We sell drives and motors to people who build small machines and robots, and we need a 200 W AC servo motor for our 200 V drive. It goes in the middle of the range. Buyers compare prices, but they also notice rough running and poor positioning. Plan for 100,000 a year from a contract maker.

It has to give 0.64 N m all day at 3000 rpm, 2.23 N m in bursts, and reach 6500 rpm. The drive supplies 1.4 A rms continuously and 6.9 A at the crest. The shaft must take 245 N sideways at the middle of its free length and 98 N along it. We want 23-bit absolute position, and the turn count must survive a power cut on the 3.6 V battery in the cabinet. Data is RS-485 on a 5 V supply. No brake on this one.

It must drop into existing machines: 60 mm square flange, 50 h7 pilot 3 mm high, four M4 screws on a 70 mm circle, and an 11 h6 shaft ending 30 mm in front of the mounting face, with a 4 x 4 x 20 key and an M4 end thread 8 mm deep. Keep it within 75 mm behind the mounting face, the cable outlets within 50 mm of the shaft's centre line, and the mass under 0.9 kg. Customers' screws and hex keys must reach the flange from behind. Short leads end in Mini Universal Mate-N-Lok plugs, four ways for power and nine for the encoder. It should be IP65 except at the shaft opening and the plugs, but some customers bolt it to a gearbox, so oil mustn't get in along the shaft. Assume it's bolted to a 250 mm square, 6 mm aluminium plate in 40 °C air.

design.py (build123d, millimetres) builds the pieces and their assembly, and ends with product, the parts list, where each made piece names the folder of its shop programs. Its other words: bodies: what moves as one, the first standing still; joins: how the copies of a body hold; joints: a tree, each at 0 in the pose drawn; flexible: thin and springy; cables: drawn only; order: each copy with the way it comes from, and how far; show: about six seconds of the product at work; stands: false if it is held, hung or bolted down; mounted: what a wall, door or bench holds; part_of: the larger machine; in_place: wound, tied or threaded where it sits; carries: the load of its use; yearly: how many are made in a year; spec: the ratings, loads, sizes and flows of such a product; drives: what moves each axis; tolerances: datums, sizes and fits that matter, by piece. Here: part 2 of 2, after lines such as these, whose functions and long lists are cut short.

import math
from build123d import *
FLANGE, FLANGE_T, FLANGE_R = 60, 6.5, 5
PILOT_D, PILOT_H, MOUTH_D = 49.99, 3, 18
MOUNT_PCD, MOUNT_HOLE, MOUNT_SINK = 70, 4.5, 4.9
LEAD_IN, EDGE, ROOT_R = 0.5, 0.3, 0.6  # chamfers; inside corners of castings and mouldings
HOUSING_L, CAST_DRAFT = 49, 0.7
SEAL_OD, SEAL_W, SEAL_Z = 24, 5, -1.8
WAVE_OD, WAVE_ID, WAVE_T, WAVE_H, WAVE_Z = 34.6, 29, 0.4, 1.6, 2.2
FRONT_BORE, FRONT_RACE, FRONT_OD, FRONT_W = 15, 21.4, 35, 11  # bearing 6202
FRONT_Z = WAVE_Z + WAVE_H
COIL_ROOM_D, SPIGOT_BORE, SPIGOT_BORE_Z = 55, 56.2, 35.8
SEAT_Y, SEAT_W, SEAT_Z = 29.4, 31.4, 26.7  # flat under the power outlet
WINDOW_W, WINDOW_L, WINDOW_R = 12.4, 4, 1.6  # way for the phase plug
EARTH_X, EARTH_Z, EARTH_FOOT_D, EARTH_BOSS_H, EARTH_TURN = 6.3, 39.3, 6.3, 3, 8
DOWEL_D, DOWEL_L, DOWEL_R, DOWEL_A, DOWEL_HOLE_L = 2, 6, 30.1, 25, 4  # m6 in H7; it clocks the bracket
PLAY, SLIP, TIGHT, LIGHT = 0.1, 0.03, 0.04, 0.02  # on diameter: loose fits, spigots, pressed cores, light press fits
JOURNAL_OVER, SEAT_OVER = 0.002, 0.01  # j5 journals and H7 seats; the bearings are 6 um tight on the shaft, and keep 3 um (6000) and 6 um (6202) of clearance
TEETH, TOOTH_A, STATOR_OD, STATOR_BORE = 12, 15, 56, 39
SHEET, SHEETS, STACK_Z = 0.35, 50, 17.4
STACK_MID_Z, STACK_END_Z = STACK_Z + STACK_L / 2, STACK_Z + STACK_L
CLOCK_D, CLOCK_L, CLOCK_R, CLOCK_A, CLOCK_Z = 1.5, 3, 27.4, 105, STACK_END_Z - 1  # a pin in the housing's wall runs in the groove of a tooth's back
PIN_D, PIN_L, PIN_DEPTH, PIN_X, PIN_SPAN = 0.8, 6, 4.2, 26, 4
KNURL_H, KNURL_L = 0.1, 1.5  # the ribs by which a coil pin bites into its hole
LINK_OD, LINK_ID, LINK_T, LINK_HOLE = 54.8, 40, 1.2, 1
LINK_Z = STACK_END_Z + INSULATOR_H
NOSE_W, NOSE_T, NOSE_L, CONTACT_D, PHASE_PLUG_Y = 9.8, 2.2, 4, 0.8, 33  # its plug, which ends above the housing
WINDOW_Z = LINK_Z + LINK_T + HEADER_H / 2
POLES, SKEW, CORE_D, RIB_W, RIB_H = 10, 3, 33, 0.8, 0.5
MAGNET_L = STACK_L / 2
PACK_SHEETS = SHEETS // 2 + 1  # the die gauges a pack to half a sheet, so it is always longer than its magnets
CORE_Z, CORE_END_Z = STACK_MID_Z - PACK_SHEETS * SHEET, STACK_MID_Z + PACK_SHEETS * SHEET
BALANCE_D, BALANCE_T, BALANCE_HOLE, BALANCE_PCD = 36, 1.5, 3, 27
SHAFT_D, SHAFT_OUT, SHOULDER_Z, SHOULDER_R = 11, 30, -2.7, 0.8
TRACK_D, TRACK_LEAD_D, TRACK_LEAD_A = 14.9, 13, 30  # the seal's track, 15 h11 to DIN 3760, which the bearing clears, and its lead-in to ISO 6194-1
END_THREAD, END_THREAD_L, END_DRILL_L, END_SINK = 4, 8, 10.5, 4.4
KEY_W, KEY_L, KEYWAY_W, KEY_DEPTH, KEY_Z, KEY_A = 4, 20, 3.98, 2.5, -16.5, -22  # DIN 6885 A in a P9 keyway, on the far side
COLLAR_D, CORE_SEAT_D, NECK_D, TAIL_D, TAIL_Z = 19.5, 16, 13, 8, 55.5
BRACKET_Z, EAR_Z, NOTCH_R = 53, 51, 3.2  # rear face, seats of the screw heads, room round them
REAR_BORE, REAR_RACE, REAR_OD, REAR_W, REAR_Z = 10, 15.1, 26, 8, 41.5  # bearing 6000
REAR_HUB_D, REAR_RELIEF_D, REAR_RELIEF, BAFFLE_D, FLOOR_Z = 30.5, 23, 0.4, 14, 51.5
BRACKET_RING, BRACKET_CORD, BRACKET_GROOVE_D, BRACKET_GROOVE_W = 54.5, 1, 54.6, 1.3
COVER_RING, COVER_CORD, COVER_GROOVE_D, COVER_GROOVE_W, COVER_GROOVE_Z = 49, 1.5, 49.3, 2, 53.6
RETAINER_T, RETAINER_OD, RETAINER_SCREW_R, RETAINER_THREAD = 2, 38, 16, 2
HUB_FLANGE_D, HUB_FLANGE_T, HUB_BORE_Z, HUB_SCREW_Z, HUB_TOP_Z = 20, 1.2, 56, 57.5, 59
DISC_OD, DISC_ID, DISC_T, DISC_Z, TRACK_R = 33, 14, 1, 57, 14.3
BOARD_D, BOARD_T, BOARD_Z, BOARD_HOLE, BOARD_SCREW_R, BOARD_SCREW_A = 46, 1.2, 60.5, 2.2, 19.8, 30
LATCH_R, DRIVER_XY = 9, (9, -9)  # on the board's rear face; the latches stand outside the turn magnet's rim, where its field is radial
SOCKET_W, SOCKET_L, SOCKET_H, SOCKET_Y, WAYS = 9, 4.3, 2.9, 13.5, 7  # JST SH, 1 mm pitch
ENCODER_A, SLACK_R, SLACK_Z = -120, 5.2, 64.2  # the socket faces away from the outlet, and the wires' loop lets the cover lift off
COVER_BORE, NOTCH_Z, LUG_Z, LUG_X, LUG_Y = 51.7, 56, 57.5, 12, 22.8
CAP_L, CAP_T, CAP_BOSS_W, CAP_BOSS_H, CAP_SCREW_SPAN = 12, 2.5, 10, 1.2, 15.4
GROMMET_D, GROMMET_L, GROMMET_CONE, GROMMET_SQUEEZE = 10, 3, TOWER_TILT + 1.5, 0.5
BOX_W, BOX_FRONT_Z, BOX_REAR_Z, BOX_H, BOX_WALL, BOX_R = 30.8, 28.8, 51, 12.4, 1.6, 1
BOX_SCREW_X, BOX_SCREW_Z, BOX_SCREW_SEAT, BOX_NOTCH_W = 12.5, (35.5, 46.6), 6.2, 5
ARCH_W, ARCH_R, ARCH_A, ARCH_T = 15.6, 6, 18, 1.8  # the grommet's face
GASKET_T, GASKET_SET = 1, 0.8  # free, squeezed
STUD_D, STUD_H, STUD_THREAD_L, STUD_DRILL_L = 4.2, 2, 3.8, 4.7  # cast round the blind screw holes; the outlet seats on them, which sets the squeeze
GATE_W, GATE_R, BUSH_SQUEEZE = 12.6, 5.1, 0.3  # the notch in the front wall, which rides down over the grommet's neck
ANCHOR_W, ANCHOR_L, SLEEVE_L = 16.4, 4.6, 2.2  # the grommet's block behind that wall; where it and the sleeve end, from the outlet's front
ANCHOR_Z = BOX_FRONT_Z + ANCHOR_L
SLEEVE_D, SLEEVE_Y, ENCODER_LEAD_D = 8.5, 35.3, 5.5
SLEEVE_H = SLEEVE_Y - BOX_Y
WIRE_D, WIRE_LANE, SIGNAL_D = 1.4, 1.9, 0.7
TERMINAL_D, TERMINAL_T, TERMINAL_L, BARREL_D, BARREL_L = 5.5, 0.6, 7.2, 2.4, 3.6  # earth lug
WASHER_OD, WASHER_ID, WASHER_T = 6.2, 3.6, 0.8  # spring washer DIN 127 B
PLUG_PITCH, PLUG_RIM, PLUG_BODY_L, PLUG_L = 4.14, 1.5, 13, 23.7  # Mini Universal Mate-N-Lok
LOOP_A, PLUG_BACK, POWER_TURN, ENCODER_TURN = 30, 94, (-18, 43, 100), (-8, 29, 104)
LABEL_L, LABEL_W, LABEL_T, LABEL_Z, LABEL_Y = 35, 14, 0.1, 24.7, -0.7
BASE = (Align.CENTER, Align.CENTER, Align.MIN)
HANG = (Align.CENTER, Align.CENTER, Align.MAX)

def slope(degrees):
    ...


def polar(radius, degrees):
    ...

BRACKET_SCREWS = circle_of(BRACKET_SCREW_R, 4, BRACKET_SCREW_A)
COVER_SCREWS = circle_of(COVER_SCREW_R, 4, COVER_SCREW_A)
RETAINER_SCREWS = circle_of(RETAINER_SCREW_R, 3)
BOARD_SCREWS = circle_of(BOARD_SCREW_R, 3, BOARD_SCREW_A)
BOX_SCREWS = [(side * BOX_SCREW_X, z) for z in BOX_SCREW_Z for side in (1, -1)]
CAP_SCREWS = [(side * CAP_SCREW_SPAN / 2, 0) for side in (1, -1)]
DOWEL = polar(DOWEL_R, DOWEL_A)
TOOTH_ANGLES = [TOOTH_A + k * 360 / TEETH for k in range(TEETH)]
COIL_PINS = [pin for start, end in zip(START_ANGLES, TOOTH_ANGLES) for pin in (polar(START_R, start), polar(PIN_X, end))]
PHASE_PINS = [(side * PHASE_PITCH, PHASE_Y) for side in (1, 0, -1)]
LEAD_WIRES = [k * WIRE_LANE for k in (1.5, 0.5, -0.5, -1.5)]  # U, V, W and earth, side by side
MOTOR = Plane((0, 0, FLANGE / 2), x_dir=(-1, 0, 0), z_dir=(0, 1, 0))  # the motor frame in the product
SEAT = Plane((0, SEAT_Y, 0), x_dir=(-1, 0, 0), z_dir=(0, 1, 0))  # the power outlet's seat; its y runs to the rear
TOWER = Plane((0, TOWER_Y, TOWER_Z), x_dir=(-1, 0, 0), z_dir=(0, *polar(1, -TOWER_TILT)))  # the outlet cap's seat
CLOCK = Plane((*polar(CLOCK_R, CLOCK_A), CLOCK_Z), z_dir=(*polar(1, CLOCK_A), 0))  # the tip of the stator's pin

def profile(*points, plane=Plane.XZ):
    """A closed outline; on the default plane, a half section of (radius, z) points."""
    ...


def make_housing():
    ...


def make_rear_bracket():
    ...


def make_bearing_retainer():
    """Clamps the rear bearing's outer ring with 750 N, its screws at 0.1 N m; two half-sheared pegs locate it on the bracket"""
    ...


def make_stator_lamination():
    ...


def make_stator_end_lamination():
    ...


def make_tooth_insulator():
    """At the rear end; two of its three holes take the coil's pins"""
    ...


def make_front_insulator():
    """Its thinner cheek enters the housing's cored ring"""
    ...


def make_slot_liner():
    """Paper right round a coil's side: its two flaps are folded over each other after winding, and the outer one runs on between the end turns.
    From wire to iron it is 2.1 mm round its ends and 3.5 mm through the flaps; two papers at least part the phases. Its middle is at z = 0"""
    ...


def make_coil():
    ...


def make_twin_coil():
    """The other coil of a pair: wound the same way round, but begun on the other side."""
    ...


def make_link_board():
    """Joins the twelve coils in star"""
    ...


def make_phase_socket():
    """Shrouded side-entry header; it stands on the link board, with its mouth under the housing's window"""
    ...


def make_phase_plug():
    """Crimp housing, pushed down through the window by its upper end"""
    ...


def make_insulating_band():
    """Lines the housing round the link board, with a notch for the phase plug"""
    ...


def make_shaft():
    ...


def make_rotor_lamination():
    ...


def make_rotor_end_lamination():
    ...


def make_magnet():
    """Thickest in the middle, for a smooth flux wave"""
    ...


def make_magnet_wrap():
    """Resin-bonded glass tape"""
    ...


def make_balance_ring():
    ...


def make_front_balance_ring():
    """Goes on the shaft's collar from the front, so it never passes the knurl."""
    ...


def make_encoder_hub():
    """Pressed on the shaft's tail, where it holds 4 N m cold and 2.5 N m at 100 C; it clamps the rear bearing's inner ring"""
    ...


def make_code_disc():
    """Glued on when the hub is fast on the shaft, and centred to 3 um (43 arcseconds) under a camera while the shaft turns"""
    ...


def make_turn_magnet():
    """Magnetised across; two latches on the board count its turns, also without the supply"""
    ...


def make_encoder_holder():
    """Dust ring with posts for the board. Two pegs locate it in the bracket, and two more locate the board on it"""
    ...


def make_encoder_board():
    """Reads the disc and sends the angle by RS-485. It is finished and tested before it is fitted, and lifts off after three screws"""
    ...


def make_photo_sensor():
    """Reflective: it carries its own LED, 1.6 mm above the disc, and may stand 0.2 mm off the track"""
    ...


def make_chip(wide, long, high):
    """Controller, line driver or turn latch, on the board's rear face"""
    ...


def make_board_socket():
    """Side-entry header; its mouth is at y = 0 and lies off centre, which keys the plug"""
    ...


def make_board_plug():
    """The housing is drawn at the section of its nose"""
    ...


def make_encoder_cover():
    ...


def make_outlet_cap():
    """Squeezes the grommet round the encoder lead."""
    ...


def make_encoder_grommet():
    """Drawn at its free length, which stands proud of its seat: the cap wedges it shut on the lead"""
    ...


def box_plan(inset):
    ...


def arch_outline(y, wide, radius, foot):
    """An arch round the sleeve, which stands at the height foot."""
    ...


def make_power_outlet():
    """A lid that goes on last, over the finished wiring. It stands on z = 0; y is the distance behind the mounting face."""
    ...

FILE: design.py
def make_outlet_gasket():
    """Drawn at its free thickness."""
    with BuildPart() as gasket:
        with BuildSketch():
            add(box_plan(PLAY))
            with Locations((0, WINDOW_Z)):
                RectangleRounded(WINDOW_W, WINDOW_L, WINDOW_R, mode=Mode.SUBTRACT)
            with Locations((-EARTH_X, EARTH_Z)):
                Circle(EARTH_FOOT_D / 2, mode=Mode.SUBTRACT)
                Rectangle(EARTH_FOOT_D / 2, WINDOW_Z - EARTH_Z, align=Align.MIN, mode=Mode.SUBTRACT)
            with Locations(*BOX_SCREWS):
                Circle(STUD_D / 2, mode=Mode.SUBTRACT)
        extrude(amount=GASKET_T)
    return gasket.part


def power_lead(spare):
    """The end of the power lead that lies in its grommet, with spare length at both faces: the sleeve stops, and the four wires run on."""
    with BuildPart() as lead:
        with Locations(Plane((0, SLEEVE_L, SLEEVE_H), x_dir=(-1, 0, 0), z_dir=(0, 1, 0))):
            Cylinder(SLEEVE_D / 2, SLEEVE_L + ARCH_T + spare, align=HANG)
            with Locations(*[(x, 0) for x in LEAD_WIRES]):
                Cylinder(WIRE_D / 2, ANCHOR_L - SLEEVE_L + spare, align=BASE)
    return lead.part


def make_power_lead():
    return power_lead(0)


def make_power_grommet():
    """Moulded onto sleeve and wires. A pull on the lead goes through its block into the outlet's front wall, 1.2 MPa at 100 N.
    Neck and block are drawn at their free size, which the outlet squeezes onto the gasket"""
    neck = BOX_WALL + 2 * PLAY
    with BuildPart() as grommet:
        extrude(arch_outline(0, ARCH_W, ARCH_R, -GASKET_SET), amount=ARCH_T, dir=(0, -1, 0))
        fillet(grommet.faces().sort_by(Axis.Y)[0].edges().filter_by_position(Axis.Z, -GASKET_SET + PLAY, BOX_H), LEAD_IN)
        extrude(arch_outline(0, GATE_W + BUSH_SQUEEZE, GATE_R + BUSH_SQUEEZE, 0), amount=neck, dir=(0, 1, 0))
        with BuildPart() as block:
            with BuildSketch():
                with Locations((0, neck)):
                    Rectangle(ANCHOR_W, ANCHOR_L - neck, align=(Align.CENTER, Align.MIN))
            extrude(amount=BOX_H - BOX_WALL + BUSH_SQUEEZE)
            chamfer(block.faces().sort_by(Axis.Z)[-1].edges(), LEAD_IN + EDGE)  # lead-in for the outlet
        add(power_lead(1), mode=Mode.SUBTRACT)
    return grommet.part


def make_label():
    """Printed with the ratings and a hot-surface sign"""
    with BuildPart() as label:
        with BuildSketch():
            RectangleRounded(LABEL_L, LABEL_W, LEAD_IN)
        extrude(amount=LABEL_T)
    return label.part


# ---- Standard parts

def make_inner_ring(bore, race, wide):
    with BuildPart() as ring:
        Cylinder(race / 2, wide, align=BASE)
        Hole(bore / 2)
        chamfer(ring.edges().filter_by(GeomType.CIRCLE).group_by(SortBy.RADIUS)[0], EDGE)
        with Locations((0, 0, wide / 2)):
            Torus(race / 2 + wide / 6, wide / 4, mode=Mode.SUBTRACT)  # the raceway
    return ring.part


def make_outer_ring(race, outside, wide):
    """Balls, cage and shields are drawn as one with it"""
    with BuildPart() as ring:
        Cylinder(outside / 2, wide, align=BASE)
        chamfer(ring.edges().filter_by(GeomType.CIRCLE), EDGE)
        Hole(race / 2 + 0.2)
        with Locations((0, 0, wide / 2)):
            Torus(race / 2 + wide / 6, wide / 4 - SEAT_OVER)  # the row of balls
    return ring.part


def make_oil_seal():
    """Type A. Its closed face is at z = 0, and the lip's steep side looks to the open one; lip and rim are drawn as they sit, without their oversize"""
    r, high = TRACK_D / 2, (SEAL_OD - TRACK_D) / 2
    rim = [(0.93, 0), (1, 0.1), (1, 0.9), (0.93, 1), (0.76, 1), (0.72, 0.95), (0.72, 0.28)]
    lip = [(0.3, 0.28), (0.25, 0.42), (0.3, 0.56), (0.3, 0.76), (0.36, 0.8), (0.36, 0.88), (0.3, 0.95), (0.23, 0.95), (0, 0.72), (0.205, 0.28), (0.22, 0)]
    with BuildPart() as seal:
        with BuildSketch(Plane.XZ):
            Polygon(*[(r + a * high, b * SEAL_W) for a, b in rim], *[(r + a * SEAL_W, b * SEAL_W) for a, b in lip], align=None)
            with Locations((r + 0.34 * SEAL_W, 0.66 * SEAL_W)):
                Circle(0.07 * SEAL_W)  # the garter spring
        revolve(axis=Axis.Z)
    return seal.part


def wave_edge(radius):
    wave = (WAVE_H - WAVE_T) / 2
    return Edge.make_spline([(*polar(radius, a), wave + polar(wave, 3 * a)[0]) for a in range(0, 360, 10)], periodic=True)


def make_wave_washer():
    """At its working height, about half of its free height."""
    with BuildPart() as washer:
        extrude(Face.make_surface_from_curves(wave_edge(WAVE_ID / 2), wave_edge(WAVE_OD / 2)), amount=WAVE_T, dir=(0, 0, 1))
    return washer.part


def make_o_ring(bore, cord):
    with BuildPart() as ring:
        Torus((bore + cord) / 2, cord / 2)
    return ring.part


def make_key():
    with BuildPart() as key:
        with BuildSketch():
            SlotOverall(KEY_L, KEY_W)
        extrude(amount=KEY_W)
        chamfer(key.faces().filter_by(Plane.XY).edges(), 0.2)
    return key.part


def make_pin(d, long):
    with BuildPart() as pin:
        Cylinder(d / 2, long, align=BASE)
        chamfer(pin.edges().filter_by(GeomType.CIRCLE), d / 10)
    return pin.part


def make_coil_pin():
    with BuildPart() as pin:
        add(make_pin(PIN_D, PIN_L))
        with BuildSketch(Plane.XY.offset(LEAD_IN)):
            with PolarLocations(PIN_D / 2, 4, 45):
                RegularPolygon(KNURL_H, 4)
        extrude(amount=KNURL_L)
    return pin.part


def make_cap_screw(d, long, head, key):
    with BuildPart() as screw:
        Cylinder(head / 2, d, align=BASE)
        Cylinder(d / 2, long, align=HANG)
        chamfer(screw.edges().group_by(Axis.Z)[0] + screw.edges().group_by(Axis.Z)[-1], d / 10)
        with BuildSketch(Plane.XY.offset(d)):
            RegularPolygon(key / 2, 6, major_radius=False)
        extrude(amount=-0.55 * d, mode=Mode.SUBTRACT)
    return screw.part


def make_pan_screw(d, long, head, high, point=0.1):
    with BuildPart() as screw:
        Cylinder(head / 2, high, align=BASE)
        fillet(screw.edges().sort_by(Axis.Z)[-1], 0.55 * high)
        Cylinder(d / 2, long, align=HANG)
        chamfer(screw.edges().sort_by(Axis.Z)[0], point * d)
        for plane in (Plane.XZ, Plane.YZ):
            extrude(profile((-d / 2, high), (-d / 5, 0.4 * high), (d / 5, 0.4 * high), (d / 2, high), plane=plane), amount=d / 8, both=True, mode=Mode.SUBTRACT)
    return screw.part


def make_earth_lug():
    """The crimp barrel points along x."""
    with BuildPart() as lug:
        with BuildSketch():
            Circle(TERMINAL_D / 2)
            Rectangle(TERMINAL_L - BARREL_L / 2, WIRE_D, align=(Align.MIN, Align.CENTER))
            Circle(3.2 / 2, mode=Mode.SUBTRACT)
        extrude(amount=TERMINAL_T)
        with Locations(Plane((TERMINAL_L, 0, BARREL_D / 2 + 0.05), z_dir=(1, 0, 0))):
            Cylinder(BARREL_D / 2, BARREL_L, align=HANG)
            Hole(WIRE_D / 2, BARREL_L)
    return lug.part


def make_earth_washer():
    with BuildPart() as washer:
        Cylinder(WASHER_OD / 2, WASHER_T, align=BASE)
        Hole(WASHER_ID / 2)
        with Locations((WASHER_OD / 2, 0, WASHER_T / 2)):
            Box(WASHER_OD / 2, EDGE, 4 * WASHER_T, rotation=(30, 0, 0), mode=Mode.SUBTRACT)
    return washer.part


def make_lead_plug(rows):
    """A square of contact silos along x, with a latch on top; the lead enters at the origin"""
    wide = rows * PLUG_PITCH + PLUG_RIM
    with BuildPart() as plug:
        with BuildSketch(Plane.YZ):
            RectangleRounded(wide, wide, LEAD_IN)
        extrude(amount=PLUG_BODY_L)
        with BuildSketch(Plane.YZ.offset(PLUG_BODY_L)):
            with GridLocations(PLUG_PITCH, PLUG_PITCH, rows, rows) as silos:
                RectangleRounded(PLUG_PITCH - LEAD_IN, PLUG_PITCH - LEAD_IN, 1.2)
            with Locations(silos.local_locations[0]):
                Rectangle(PLUG_PITCH - LEAD_IN, PLUG_PITCH - LEAD_IN)  # one square silo keys it
            with GridLocations(PLUG_PITCH, PLUG_PITCH, rows, rows):
                Circle(1.2, mode=Mode.SUBTRACT)
        extrude(amount=PLUG_L - PLUG_BODY_L)
        latch = [(10, 0), (12, 0), (12, 1.4), (18, 1.4), (18, 0.6), (20, 1.8), (20, 2.4), (4, 3), (4, 2), (10, 1.4)]
        extrude(profile(*[(x, wide / 2 + z) for x, z in latch]), amount=PLUG_PITCH / 2, both=True)
    return plug.part


def at(x, y, z):
    """A point of the motor frame, in the product."""
    return [round(v, 3) for v in MOTOR.from_local_coords((x, y, z))]


def way(x, y, z):
    """A direction of the motor frame, in the product."""
    return [round(v, 4) for v in MOTOR.from_local_coords(Vector(x, y, z).normalized()) - MOTOR.origin]


def place(z=0, turn=0, xy=(0, 0)):
    return MOTOR.location * Pos(*xy, z) * Rot(0, 0, turn)


def on_encoder(z, x=0, y=0):
    return place(z, ENCODER_A) * Pos(x, y)


def on_seat(x=0, y=0, z=0):
    return MOTOR.location * SEAT.location * Pos(x, y, z)


def on_tower(x=0, y=0, z=0):
    return MOTOR.location * TOWER.location * Pos(x, y, z)


def on_side(side):
    lean = slope(CAST_DRAFT)
    return MOTOR.location * Plane((side * (FLANGE / 2 - LABEL_Z * lean), LABEL_Y, LABEL_Z), x_dir=(-side * lean, 0, 1), z_dir=(side, 0, lean)).location


def on_floor(across, back, z):
    """A point or direction in the frame of the leads' loops."""
    return Vector(across, back, z).rotate(Axis.Z, LOOP_A)


def lead_loop(d, rows, start, end, back):
    return [(on_floor(start, back, d / 2 + 3), on_floor(0, 1, -0.3)), (on_floor((start + end) / 2, back + (end - start) / 2, d / 2), on_floor(1, 0, 0)),
            (on_floor(end, PLUG_BACK, (rows * PLUG_PITCH + PLUG_RIM) / 2), on_floor(0, -1, 0))]


POWER_LOOP, ENCODER_LOOP = lead_loop(SLEEVE_D, 2, *POWER_TURN), lead_loop(ENCODER_LEAD_D, 3, *ENCODER_TURN)

if __name__ == "__main__":
    stator_lamination, stator_end_lamination = make_stator_lamination(), make_stator_end_lamination()
    rotor_lamination, rotor_end_lamination, magnet = make_rotor_lamination(), make_rotor_end_lamination(), make_magnet()
    insulator, front_insulator, liner, label = make_tooth_insulator(), make_front_insulator(), make_slot_liner(), make_label()
    coil, twin_coil, coil_pin = make_coil(), make_twin_coil(), make_coil_pin()
    bracket_screw, cover_screw = make_cap_screw(3, 8, 5.5, 2.5), make_cap_screw(2.5, 8, 4.5, 2)
    retainer_screw, board_screw = make_pan_screw(RETAINER_THREAD, 12, 4, 1.6), make_pan_screw(2, 16, 4, 1.6)
    outlet_screw, cap_screw = make_pan_screw(2, 8, 4, 1.6), make_pan_screw(2.2, 9.5, 4.2, 1.8, point=0.4)
    turn_latch = make_chip(2.4, 2.9, 1.1)
    packs = [place(STACK_MID_Z), place(STACK_MID_Z, SKEW) * Rot(180, 0, 0)]  # the rotor's two, back to back
    assembly = Compound(children=[
        place() * make_housing(),  # Housing-1
        place() * make_rear_bracket(),  # Rear bracket-1
        place(HOUSING_L - DOWEL_L / 2, xy=DOWEL) * make_pin(DOWEL_D, DOWEL_L),  # Dowel-1
        *[place(EAR_Z, xy=xy) * bracket_screw for xy in BRACKET_SCREWS],  # Bracket screw
        place(HOUSING_L - BRACKET_GROOVE_W / 2) * make_o_ring(BRACKET_RING, BRACKET_CORD),  # Bracket O-ring-1
        place(SEAL_Z + SEAL_W) * Rot(180, 0, 0) * make_oil_seal(),  # Oil seal-1
        place(WAVE_Z) * make_wave_washer(),  # Wave washer-1
        place(FRONT_Z) * make_outer_ring(FRONT_RACE, FRONT_OD, FRONT_W),  # Front bearing outer-1
        place(FRONT_Z) * make_inner_ring(FRONT_BORE, FRONT_RACE, FRONT_W),  # Front bearing inner-1
        place(REAR_Z) * make_outer_ring(REAR_RACE, REAR_OD, REAR_W),  # Rear bearing outer-1
        place(REAR_Z) * make_inner_ring(REAR_BORE, REAR_RACE, REAR_W),  # Rear bearing inner-1
        place(REAR_Z - RETAINER_T) * make_bearing_retainer(),  # Bearing retainer-1
        *[place(FLOOR_Z, xy=xy) * retainer_screw for xy in RETAINER_SCREWS],  # Retainer screw
        MOTOR.location * CLOCK.location * make_pin(CLOCK_D, CLOCK_L),  # Stator pin-1
        *[place(STACK_Z + k * SHEET, a) * stator_lamination for a in TOOTH_ANGLES for k in range(SHEETS - 1)],  # Stator lamination
        *[place(STACK_END_Z - SHEET, a) * stator_end_lamination for a in TOOTH_ANGLES],  # Stator end lamination
        *[place(STACK_Z, a) * Rot(180, 0, 0) * front_insulator for a in TOOTH_ANGLES],  # Front insulator
        *[place(STACK_END_Z, a) * insulator for a in TOOTH_ANGLES],  # Tooth insulator
        *[place(STACK_MID_Z, a) * Rot(flip, 0, 0) * liner for a in TOOTH_ANGLES for flip in (180, 0)],  # Slot liner
        *[place(STACK_MID_Z, a) * coil for a in TOOTH_ANGLES[::2]],  # Coil
        *[place(STACK_MID_Z, a) * twin_coil for a in TOOTH_ANGLES[1::2]],  # Twin coil
        *[place(LINK_Z - PIN_DEPTH, xy=xy) * coil_pin for xy in COIL_PINS],  # Coil pin
        place(LINK_Z) * make_link_board(),  # Link board-1
        place(LINK_Z + LINK_T) * make_phase_socket(),  # Phase socket-1
        place(LINK_Z + LINK_T) * make_phase_plug(),  # Phase plug-1
        place(SPIGOT_BORE_Z) * make_insulating_band(),  # Insulating band-1
        place(turn=KEY_A) * make_shaft(),  # Shaft-1
        place(KEY_Z, KEY_A) * Pos(SHAFT_D / 2 - KEY_DEPTH, 0) * Rot(0, 90, 0) * make_key(),  # Key-1
        *[pack * Pos(0, 0, (k - PACK_SHEETS) * SHEET) * rotor_lamination for pack in packs for k in range(PACK_SHEETS - 1)],  # Rotor lamination
        *[pack * Pos(0, 0, -SHEET) * rotor_end_lamination for pack in packs],  # Rotor end lamination
        *[place(STACK_Z + row * MAGNET_L, row * SKEW + k * 360 / POLES) * magnet for row in (0, 1) for k in range(POLES)],  # Magnet
        place(STACK_Z) * make_magnet_wrap(),  # Magnet wrap-1
        place(CORE_Z - BALANCE_T) * make_front_balance_ring(),  # Front balance ring-1
        place(CORE_END_Z) * make_balance_ring(),  # Balance ring-1
        place() * make_encoder_hub(),  # Encoder hub-1
        place(DISC_Z) * make_code_disc(),  # Code disc-1
        place(HUB_SCREW_Z) * make_pan_screw(3, 8, 5.6, 2.4),  # Hub screw-1
        place(HUB_SCREW_Z) * make_turn_magnet(),  # Turn magnet-1
        on_encoder(FLOOR_Z) * make_encoder_holder(),  # Encoder holder-1
        on_encoder(BOARD_Z) * make_encoder_board(),  # Encoder board-1
        on_encoder(BOARD_Z, -TRACK_R) * make_photo_sensor(),  # Photo sensor-1
        on_encoder(BOARD_Z + BOARD_T) * make_chip(5, 5, 0.9),  # Controller-1
        on_encoder(BOARD_Z + BOARD_T, *DRIVER_XY) * make_chip(3, 4.9, 1.1),  # Line driver-1
        *[place(BOARD_Z + BOARD_T, ENCODER_A + a) * Pos(LATCH_R, 0) * turn_latch for a in (0, -90)],  # Turn latch
        on_encoder(BOARD_Z + BOARD_T, y=SOCKET_Y) * make_board_socket(),  # Board socket-1
        on_encoder(BOARD_Z + BOARD_T, y=SOCKET_Y) * make_board_plug(),  # Board plug-1
        *[place(BOARD_Z + BOARD_T, xy=xy) * board_screw for xy in BOARD_SCREWS],  # Board screw
        place(COVER_GROOVE_Z + COVER_GROOVE_W / 2) * make_o_ring(COVER_RING, COVER_CORD),  # Cover O-ring-1
        place() * make_encoder_cover(),  # Encoder cover-1
        *[place(LUG_Z, xy=xy) * cover_screw for xy in COVER_SCREWS],  # Cover screw
        on_tower(z=-GROMMET_L) * make_encoder_grommet(),  # Encoder grommet-1
        on_tower() * make_outlet_cap(),  # Outlet cap-1
        *[on_tower(*xy, CAP_T) * cap_screw for xy in CAP_SCREWS],  # Cap screw
        on_seat() * make_outlet_gasket(),  # Outlet gasket-1
        on_seat(z=GASKET_SET) * make_power_outlet(),  # Power outlet-1
        on_seat(0, BOX_FRONT_Z, GASKET_SET) * make_power_grommet(),  # Power grommet-1
        on_seat(0, BOX_FRONT_Z, GASKET_SET) * make_power_lead(),  # Power lead-1
        *[on_seat(*xy, GASKET_SET + BOX_SCREW_SEAT) * outlet_screw for xy in BOX_SCREWS],  # Outlet screw

        on_seat(-EARTH_X, EARTH_Z, EARTH_BOSS_H) * Rot(0, 0, EARTH_TURN) * make_earth_lug(),  # Earth lug-1
        on_seat(-EARTH_X, EARTH_Z, EARTH_BOSS_H + TERMINAL_T) * make_earth_washer(),  # Earth washer-1
        on_seat(-EARTH_X, EARTH_Z, EARTH_BOSS_H + TERMINAL_T + WASHER_T) * make_pan_screw(3, 6, 5.6, 2.4),  # Earth screw-1
        *[on_side(side) * label for side in (-1, 1)],  # Label
        Pos(POWER_LOOP[-1][0]) * Rot(0, 0, LOOP_A - 90) * make_lead_plug(2),  # Power plug-1
        Pos(ENCODER_LOOP[-1][0]) * Rot(0, 0, LOOP_A - 90) * make_lead_plug(3),  # Encoder plug-1
    ])


def copies(name, count, after=0):
    return [f"{name}-{after + k + 1}" for k in range(count)]


def made(name, material, finish):
    return {name: {"folder": name.lower().replace(" ", "_"), "material": material, "finish": finish}}


def put(names, source, travel):
    return {"put": [names] if isinstance(names, str) else names, "from": source, "travel": travel}


def cable(d, finish, *points):
    return {"d": d, "finish": finish, "through": [["frame", *([round(v, 3) for v in vector] for vector in pair)] for pair in points]}


def fit(d, z, size):
    """The tolerance of a round face about the motor's axis, on its size as drawn."""
    return {"at": [0, -d / 2, z], "size": size}


FRONT, REAR, UP, RIGHT = [0, -1, 0], [0, 1, 0], [0, 0, 1], [1, 0, 0]
OUT_OF_TOWER, INTO_TOWER = way(*TOWER.z_dir), way(*-TOWER.z_dir)


def tooth_copies(k):
    sheets = [*copies("Stator lamination", SHEETS - 1, k * (SHEETS - 1)), f"Stator end lamination-{k + 1}"]
    insulators, coil = [f"Front insulator-{k + 1}", f"Tooth insulator-{k + 1}"], f"{('Coil', 'Twin coil')[k % 2]}-{k // 2 + 1}"
    return sheets, copies("Slot liner", 2, 2 * k), insulators, copies("Coil pin", 2, 2 * k), coil


def pack_joins(sheets):
    return [[a, b, "press"] for a, b in zip(sheets, sheets[1:])]


def pack_group(name, sheets, source):
    """The die does this: it presses each sheet onto the one before, and delivers whole packs."""
    return {"group": name, "steps": [{"put": sheets[-1:]}, *[put(sheet, source, 1) for sheet in reversed(sheets[:-1])]]}


def tooth_joins(k):
    """Interlocks between the sheets, heat-conducting resin in the housing, impregnating varnish on the rest."""
    sheets, liners, insulators, pins, coil = tooth_copies(k)
    return [*pack_joins(sheets), [sheets[0], "Housing-1", "glue"], [sheets[0], tooth_copies((k + 1) % TEETH)[0][0], "glue"],
            [insulators[0], sheets[0], "glue"], [insulators[1], sheets[-1], "glue"], *[[coil, other, "glue"] for other in liners + insulators],
            *[[pin, insulators[1], "press"] for pin in pins], *[[pin, other, "solder"] for pin in pins for other in (coil, "Link board-1")]]


def tooth_groups(k):
    sheets, liners, insulators, pins, coil = tooth_copies(k)
    return [pack_group(f"tooth pack {k + 1}", sheets, FRONT), {"group": f"tooth {k + 1}", "steps": [
        {"put": [f"@tooth pack {k + 1}"]}, put(insulators[0], FRONT, 5), put(insulators[1], REAR, 5), put(pins, REAR, 5),
        *[put(liner, way(*polar(1, TOOTH_ANGLES[k] + turn), 0), 8) for liner, turn in zip(liners, (-90, 90))], {"put": [coil], "in_place": "wound"}]}]


def phase_wire(k, finish):
    """From the grommet over the earth lug, then a quarter turn down into the phase plug."""
    x, lane = LEAD_WIRES[k], PHASE_PINS[k][0]
    return cable(WIRE_D, finish, (at(x, SLEEVE_Y, ANCHOR_Z), REAR), (at((x + 3 * lane) / 4, PHASE_PLUG_Y + 3 * WIRE_D, WINDOW_Z - 3 * WIRE_D), way(lane - x, 0, 10)),
                 (at(lane, PHASE_PLUG_Y, WINDOW_Z), way(0, -1, 0)), (at(lane, PHASE_PLUG_Y - WIRE_D, WINDOW_Z), way(0, -1, 0)))


def earth_wire():
    """Twice as long as the phases: it loops into the room between two screws, so it is the last to be pulled taut."""
    dx, dz = polar(1, EARTH_TURN)
    barrel = [(at(EARTH_X - dx * r, SEAT_Y + EARTH_BOSS_H + BARREL_D / 2, EARTH_Z + dz * r), way(dx, 0, -dz)) for r in (TERMINAL_L, TERMINAL_L - BARREL_L / 2)]
    return cable(WIRE_D, "#7aa82c plastic", (at(LEAD_WIRES[3], SLEEVE_Y, ANCHOR_Z), REAR), (at(-5.3, 38.6, 38.3), way(-0.7, 0.7, 0.2)),
                 (at(-12.7, 36, 41.4), way(0, -1, 0.2)), (at(-6.4, 31.6, 41.8), way(0.9, 0.3, -0.2)), *barrel)


def signal_wire(k, finish):
    """From the lead's jacket down the flue, across the board, and round a half turn into way k + 1 of its plug."""
    x = (WAYS - 1) / 2 - k
    centre = Vector(-SLACK_R, SOCKET_Y + 2).rotate(Axis.Z, ENCODER_A)
    stations = [(165, 21, SLACK_Z), (165, 0, SLACK_Z), (80, 0, SLACK_Z - EDGE), (0, 0, BOARD_Z + BOARD_T + SOCKET_H / 2 + 0.2)]  # angle, run before it, z
    loop = [(at(*centre + Vector(SLACK_R + x, run, z).rotate(Axis.Z, ENCODER_A + a)), way(*polar(1, ENCODER_A + a - 90), 0)) for a, run, z in stations]
    return cable(SIGNAL_D, finish + " plastic", (at(*TOWER.from_local_coords((-x * SIGNAL_D, 0, -GROMMET_L))), INTO_TOWER),
                 (at(x * SIGNAL_D, COVER_BORE / 2, BOARD_Z + LEAD_IN), way(0, -1, 0.6)),
                 (at(x * 0.8, BOARD_D / 2 - 1, SLACK_Z - LEAD_IN), way(0, -1, 0.4)), *loop)


ROTOR_PACKS = [[*copies("Rotor lamination", PACK_SHEETS - 1, k * (PACK_SHEETS - 1)), f"Rotor end lamination-{k + 1}"] for k in (0, 1)]
ROTOR_SHEETS, MAGNETS = ROTOR_PACKS[0] + ROTOR_PACKS[1], copies("Magnet", 2 * POLES)
BOARD_CHIPS = ["Controller-1", "Line driver-1", *copies("Turn latch", 2)]
BLACK, CAST = "#1e1e1f plastic", "aluminium"

product = {
    "name": "AC servo motor, 200 W, 60 mm flange",
    "yearly": 100000,
    "pieces": {
        **made("Housing", "aluminium A380", CAST),
        **made("Rear bracket", "aluminium A380", CAST),
        **made("Bearing retainer", "structural steel S355", "zinc steel"),
        **made("Stator lamination", "electrical steel M270-35A", "steel"),
        **made("Stator end lamination", "electrical steel M270-35A", "steel"),
        **made("Tooth insulator", "PBT-GF30 V0", "#e6e0cc plastic"),
        **made("Front insulator", "PBT-GF30 V0", "#e6e0cc plastic"),
        **made("Link board", "FR4", "green plastic"),
        **made("Shaft", "steel C45", "bright steel"),
        **made("Rotor lamination", "electrical steel M270-35A", "steel"),
        **made("Rotor end lamination", "electrical steel M270-35A", "steel"),
        **made("Balance ring", "stainless steel 304", "stainless steel"),
        **made("Front balance ring", "stainless steel 304", "stainless steel"),
        **made("Encoder hub", "aluminium 6061-T6", "aluminium"),
        **made("Encoder holder", "PBT-GF30 V0", BLACK),
        **made("Encoder board", "FR4", "green plastic"),
        **made("Encoder cover", "PBT-GF30 V0", BLACK),
        **made("Outlet cap", "PBT-GF30 V0", BLACK),
        **made("Encoder grommet", "rubber NBR", "black rubber"),
        **made("Power outlet", "PBT-GF30 V0", BLACK),
        **made("Outlet gasket", "rubber NBR", "black rubber"),
        **made("Power grommet", "TPU", "black rubber"),
        **made("Label", "PET", "#d5d8dc plastic"),
        **{name: {"bought": "enamelled copper winding wire 0.335 mm, grade 2, class F, 97 turns", "material": "copper", "finish": "copper", "grams": 5.05} for name in ("Coil", "Twin coil")},
        "Slot liner": {"bought": "aramid paper slot liner 0.13 mm, class H, pre-creased, with two flaps", "material": "aramid paper", "finish": "#efe6c8 plastic", "grams": 0.05},
        "Coil pin": {"bought": "knurled terminal pin 0.8 x 6, tinned brass", "material": "brass", "finish": "tinned", "grams": 0.025},
        "Phase socket": {"bought": "keyed wire-to-board header, side entry, 3 ways, 3.81 mm pitch, 300 V 7 A", "material": "PA6", "finish": "#e6e0cc plastic", "grams": 0.3},
        "Phase plug": {"bought": "keyed crimp plug with friction lock, 3 ways, 3.81 mm pitch, 300 V 7 A", "material": "PA6", "finish": "white plastic", "grams": 0.4},
        "Insulating band": {"bought": "self-adhesive aramid paper tape 10 x 0.25, class F", "material": "aramid paper", "finish": "#efe6c8 plastic", "grams": 0.4},
        "Magnet": {"bought": "arc magnet NdFeB N48UH, 9.8 x 8.75 x 2.5, nickel plated", "material": "NdFeB", "finish": "nickel", "grams": 1.3},
        "Magnet wrap": {"bought": "resin-bonded glass banding tape 0.1 mm", "material": "glass fibre tape", "finish": "#c9b77a plastic", "grams": 0.4},
        "Front bearing outer": {"bought": "BEARING 6202"},
        "Front bearing inner": {"bought": "BEARING 6202"},
        "Rear bearing outer": {"bought": "BEARING 6000"},
        "Rear bearing inner": {"bought": "BEARING 6000"},
        "Wave washer": {"bought": "wave spring washer for bearing 6202, 34.6 x 29 x 0.4, free height 2.9, 60 N at 1.6", "material": "spring steel", "finish": "bright steel", "grams": 0.9, "flexible": True},
        "Oil seal": {"bought": "rotary shaft seal DIN 3760 A 15 x 24 x 5, with garter spring, FKM", "material": "rubber FKM", "finish": "black rubber", "grams": 2.5},
        "Bracket O-ring": {"bought": f"ORING {BRACKET_RING}x{BRACKET_CORD}"},
        "Cover O-ring": {"bought": f"ORING {COVER_RING}x{COVER_CORD}"},
        "Key": {"bought": "parallel key DIN6885 A 4 x 4 x 20, steel C45", "material": "steel C45", "finish": "bright steel", "grams": 2.4},
        "Dowel": {"bought": "ISO2338 2x6"},
        "Stator pin": {"bought": "ISO2338 1.5x3"},
        "Bracket screw": {"bought": "ISO4762 M3x8", "finish": "blackened steel"},
        "Cover screw": {"bought": "ISO4762 M2.5x8", "finish": "blackened steel"},
        "Retainer screw": {"bought": "ISO7045 M2x12"},
        "Board screw": {"bought": "ISO7045 M2x16"},
        "Hub screw": {"bought": "ISO7045 M3x8"},
        "Earth screw": {"bought": "ISO7045 M3x6"},
        "Outlet screw": {"bought": "ISO7045 M2x8", "finish": "blackened steel"},
        "Cap screw": {"bought": "TAPPING 2.2x9.5", "finish": "blackened steel"},
        "Code disc": {"bought": "reflective encoder code disc 33 x 14 x 1, chromium on glass, 512 periods with an absolute track", "material": "glass", "finish": "clear", "grams": 1.75},
        "Photo sensor": {"bought": "reflective absolute encoder chip 5 V 40 mA, with LED, photodiodes and 14-bit interpolator, SPI, optical QFN-32 5 x 5", "material": "epoxy", "finish": "black plastic", "grams": 0.07},
        "Controller": {"bought": "low-power microcontroller 1.8 to 5.5 V, with SPI and UART, QFN-32 5 x 5", "material": "epoxy", "finish": "black plastic", "grams": 0.07},
        "Line driver": {"bought": "RS-485 transceiver 5 V, MSOP-8", "material": "epoxy", "finish": "black plastic", "grams": 0.03},
        "Turn latch": {"bought": "micropower magnetoresistive latch 1.8 to 5.5 V, 2 uA, 1 kHz, SOT-23", "material": "epoxy", "finish": "black plastic", "grams": 0.01},
        "Turn magnet": {"bought": "ring magnet 12 x 6 x 2, magnetised across, neodymium", "material": "NdFeB", "finish": "nickel", "grams": 1.27},
        "Board socket": {"bought": "JST SH header SM07B-SRSS-TB, 7 ways, 50 V 1 A", "material": "PA6", "finish": "#e6e0cc plastic", "grams": 0.15},
        "Board plug": {"bought": "JST SH plug SHR-07V-S, 7 ways, 50 V 1 A", "material": "PA6", "finish": "white plastic", "grams": 0.1},
        "Earth lug": {"bought": "bare crimp ring terminal M3, 0.5 mm2", "material": "copper, tinned", "finish": "tinned", "grams": 0.2},
        "Earth washer": {"bought": "spring lock washer M3, DIN 127 B, 3.1 x 6.2 x 0.8", "material": "zinc steel", "finish": "zinc steel", "grams": 0.114},
        # Its end in the grommet is drawn as a piece, and the rest of it as cables
        "Power lead": {"bought": "motor lead 600 V, four wires of 0.5 mm2 in a PVC sleeve of 8.5 mm", "material": "PVC", "finish": "black rubber", "grams": 0.25},
        "Power plug": {"bought": "Mini Universal Mate-N-Lok plug 172167-1, 4 ways, 600 V 9 A", "material": "PA6", "finish": "#ece8da plastic", "grams": 2.5},
        "Encoder plug": {"bought": "Mini Universal Mate-N-Lok plug 172169-1, 9 ways", "material": "PA6", "finish": "#ece8da plastic", "grams": 4.5},
    },
    "bodies": {
        "frame": ["Housing-1"],
        "rotor": ["Shaft-1", "Key-1", *ROTOR_SHEETS, *MAGNETS, "Magnet wrap-1", "Front balance ring-1", "Balance ring-1",
                  "Front bearing inner-1", "Rear bearing inner-1", "Encoder hub-1", "Code disc-1", "Hub screw-1", "Turn magnet-1"],
    },
    "joins": [
        *[join for k in range(TEETH) for join in tooth_joins(k)],
        *[join for pack in ROTOR_PACKS for join in pack_joins(pack)],
        *[[name, "Shaft-1", "press"] for name in (*ROTOR_SHEETS, "Front balance ring-1", "Balance ring-1", "Front bearing inner-1", "Rear bearing inner-1", "Encoder hub-1", "Key-1")],
        *[[name, ROTOR_PACKS[k // POLES][PACK_SHEETS // 2], "glue"] for k, name in enumerate(MAGNETS)],
        *[["Magnet wrap-1", name, "glue"] for name in MAGNETS],
        ["Front balance ring-1", ROTOR_PACKS[0][0], "glue"], ["Balance ring-1", ROTOR_PACKS[1][0], "glue"],
        *[[name, "Housing-1", "press"] for name in ("Oil seal-1", "Dowel-1", "Stator pin-1")], ["Power grommet-1", "Power lead-1", "overmould"],
        ["Code disc-1", "Encoder hub-1", "glue"], ["Turn magnet-1", "Encoder hub-1", "glue"], ["Insulating band-1", "Housing-1", "glue"],
        ["Board plug-1", "Board socket-1", "press"], ["Phase plug-1", "Phase socket-1", "press"],  # friction locks that are pulled by hand
        # Every machine screw but the earth screw has a thread-locking patch, which no join names
        *[[name, "Encoder board-1", "solder"] for name in ("Photo sensor-1", "Board socket-1", *BOARD_CHIPS)], ["Phase socket-1", "Link board-1", "solder"],
        *[[name, "Housing-1", "glue"] for name in copies("Label", 2)],
    ],
    "joints": [{"name": "shaft", "type": "hinge", "on": "frame", "moves": "rotor", "at": at(0, 0, FRONT_Z), "axis": FRONT}],
    "drives": [{"joint": "shaft", "by": ["Coil-1", "Magnet-1"], "rated": 0.64, "peak": 2.23, "speed": 6500 * 6, "brake": False}],
    # Supply rails, all from the servo drive in its cabinet, which has the fuses, the overload trip and the stop circuit:
    #   U, V, W  200 V three-phase, 1.4 A rms, 6.9 A crest: power plug, three 0.5 mm2 wires, phase plug, link board, four coils a phase, star point
    #   earth    power plug, green-yellow wire, lug and screw on the housing
    #   5 V      0.1 A: encoder plug, shielded lead, board socket, photo sensor, controller, turn latches, and the line driver with its RS-485 data pair
    #   3.6 V    0.02 mA from the drive's battery, by the same lead, and only while the 5 V is off: turn latches and the sleeping controller count the turns
    # Board socket: 1 white 5 V, 2 black 0 V, 3 red battery plus, 4 pink battery minus, 5 blue data A, 6 purple data B, 7 green shield
    "cables": [
        cable(SLEEVE_D, "black rubber", (at(0, SLEEVE_Y, BOX_FRONT_Z - ARCH_T), FRONT),
              ((-10, 17.5, 65.5), (-1, 0, 0)), ((-20.3, 23, 63.8), (-0.6, 0.7, -0.35)), ((-30.3, 37, 54.8), (-0.5, 0.65, -0.55)),
              ((-36.5, 46, 42), (-0.32, 0.52, -0.8)), *POWER_LOOP),
        *[phase_wire(k, finish + " plastic") for k, finish in enumerate(("red", "white", "black"))],
        earth_wire(),
        cable(ENCODER_LEAD_D, "black rubber", (on_tower(z=-GROMMET_L).position, OUT_OF_TOWER), (on_tower(z=CAP_T).position, OUT_OF_TOWER),
              ((-7, 51.5, 72.1), (-0.95, -0.3, 0)), ((-22.5, 52, 65.2), (-0.8, 0.2, -0.55)), ((-42, 64, 36), (-0.35, 0.35, -0.87)), *ENCODER_LOOP),
        *[signal_wire(k, finish) for k, finish in enumerate(("white", "black", "red", "pink", "blue", "purple", "green"))],
    ],
    "order": [
        *[group for k in range(TEETH) for group in tooth_groups(k)],
        {"group": "link board", "steps": [{"put": ["Link board-1"]}, put("Phase socket-1", REAR, 5)]},
        # The teeth slide together along their tongues; the ring is soldered and varnished in a sizing collar, and comes out as one rigid piece
        {"group": "stator", "steps": [{"put": ["@tooth 1"]}, *[put(f"@tooth {k + 1}", REAR, 36) for k in range(1, TEETH)], put("@link board", REAR, 6)]},
        # The bracket takes its bearing and retainer on the bench, where both lie open; it is then pressed on the shaft by the bearing's inner ring
        {"group": "bracket", "steps": [
            {"put": ["Rear bracket-1"]}, put("Bracket O-ring-1", FRONT, 10), put("Cover O-ring-1", REAR, 6),
            put(["Rear bearing inner-1", "Rear bearing outer-1"], FRONT, 12), put("Bearing retainer-1", FRONT, 8), put(copies("Retainer screw", 3), REAR, 20)]},
        pack_group("front pack", ROTOR_PACKS[0], FRONT), pack_group("rear pack", ROTOR_PACKS[1], REAR),
        # Both packs ride on the pins of one press tool, which set the skew
        {"group": "rotor", "steps": [
            {"put": ["Shaft-1"]}, put("@front pack", REAR, 42), put("@rear pack", REAR, 32),
            *[put(name, way(*polar(1, k // POLES * SKEW + k * 360 / POLES), 0), 8) for k, name in enumerate(MAGNETS)],
            put("Front balance ring-1", FRONT, 50), put("Balance ring-1", REAR, 22), {"put": ["Magnet wrap-1"], "in_place": "wound"},
            put(["Front bearing inner-1", "Front bearing outer-1"], FRONT, 48), put("@bracket", REAR, 18),
            # The shaft's tip still stands on the press's anvil and the bracket hangs free, so the hub's force passes no bearing
            put("Encoder hub-1", REAR, 16), put("Hub screw-1", REAR, 16)]},
        {"group": "power lead", "steps": [{"put": ["Power lead-1"]}, put("Power grommet-1", REAR, 8)]},
        {"group": "cover", "steps": [{"put": ["Encoder cover-1"]}, put("Encoder grommet-1", OUT_OF_TOWER, 12), put("Outlet cap-1", OUT_OF_TOWER, 12),
                                     put(copies("Cap screw", 2), OUT_OF_TOWER, 14)]},
        {"group": "board", "steps": [{"put": ["Encoder board-1"]}, put("Photo sensor-1", FRONT, 5), put(["Board socket-1", *BOARD_CHIPS], REAR, 5)]},
        # The stator drops into the housing at 150 C, clocked by the pin; the shaft enters the seal from its closed side, the way that the lip leans
        {"put": ["Housing-1"]}, put("Stator pin-1", way(*CLOCK.z_dir), 6), put("@stator", REAR, 42), put("Insulating band-1", REAR, 16),
        put("Oil seal-1", REAR, 55), put("Dowel-1", REAR, 8), put("Wave washer-1", REAR, 50), put("@rotor", REAR, 85), put(copies("Bracket screw", 4), REAR, 18),
        # The lead is wired in the open, earth first, and the outlet then closes over it
        put("Outlet gasket-1", UP, 12), put("@power lead", UP, 14), put("Earth lug-1", UP, 8), put("Earth washer-1", UP, 8), put("Earth screw-1", UP, 10),
        put("Phase plug-1", UP, 14), put("Power outlet-1", UP, 14), put(copies("Outlet screw", 4), UP, 20),
        put("Encoder holder-1", REAR, 12), put("Turn magnet-1", REAR, 6), put("Code disc-1", REAR, 8),
        put("@board", REAR, 8), put(copies("Board screw", 3), REAR, 22),
        put("Board plug-1", way(*polar(1, 90 + ENCODER_A), 0), 14), put("@cover", REAR, 18), put(copies("Cover screw", 4), REAR, 22),
        put("Key-1", way(*polar(1, KEY_A), 0), 8), put("Label-1", RIGHT, 5), put("Label-2", [-1, 0, 0], 5), put(["Power plug-1", "Encoder plug-1"], RIGHT, 30),
    ],
    "show": [{"move": {"shaft": -90}, "seconds": 0.7}, {"move": {"shaft": -180}, "seconds": 0.7}, {"move": {"shaft": -270}, "seconds": 0.7},
             {"move": {"shaft": -1080}, "seconds": 2, "steady": True}, {"move": {"shaft": 0}, "seconds": 2}],
    "carries": [{"on": ["Shaft-1"], "newtons": 245}, {"on": ["Shaft-1"], "newtons": 98, "way": REAR}],
    # Journals, seats and press fits are drawn near the middle of their bands
    "tolerances": {
        "Shaft": {"features": [
            fit(SHAFT_D, KEY_Z, "h6"), fit(TRACK_D, 0, "js7"), fit(TAIL_D + LIGHT, BRACKET_Z, "js5"),
            fit(FRONT_BORE + JOURNAL_OVER, FRONT_Z + FRONT_W / 2, [-0.005, 0.003]),  # 15 j5
            fit(REAR_BORE + JOURNAL_OVER, REAR_Z + REAR_W / 2, [-0.004, 0.002])]},  # 10 j5
        "Housing": {"features": [
            fit(STATOR_OD, STACK_MID_Z, "JS7"),
            fit(PILOT_D, -PILOT_H / 2, [-0.015, 0.01]),  # 50 h7
            fit(FRONT_OD + SEAT_OVER, FRONT_Z + FRONT_W / 2, [-0.01, 0.015])]},  # 35 H7
        "Rear bracket": {"features": [fit(REAR_OD + SEAT_OVER, REAR_Z + REAR_W / 2, [-0.01, 0.011])]},  # 26 H7
        "Encoder hub": {"features": [fit(TAIL_D, BRACKET_Z, "JS7")]},
    },
    "stands": False,
    "mounted": ["Housing-1"],
    "part_of": "servo axis of a machine or robot",
    "spec": {
        "grams": 750,
        "volts": 200, "watts": 200, "ip": 65,
        "mates": [["Housing-1", f"PCD {MOUNT_PCD}"], ["Shaft-1", f"M{END_THREAD}"]],
        "loads": [{"on": "Shaft-1", "newtons": 245, "way": [0, 0, -1], "at": at(0, 0, -SHAFT_OUT / 2)}, {"joint": "shaft", "newton_metres": 2.23}],
    },
}
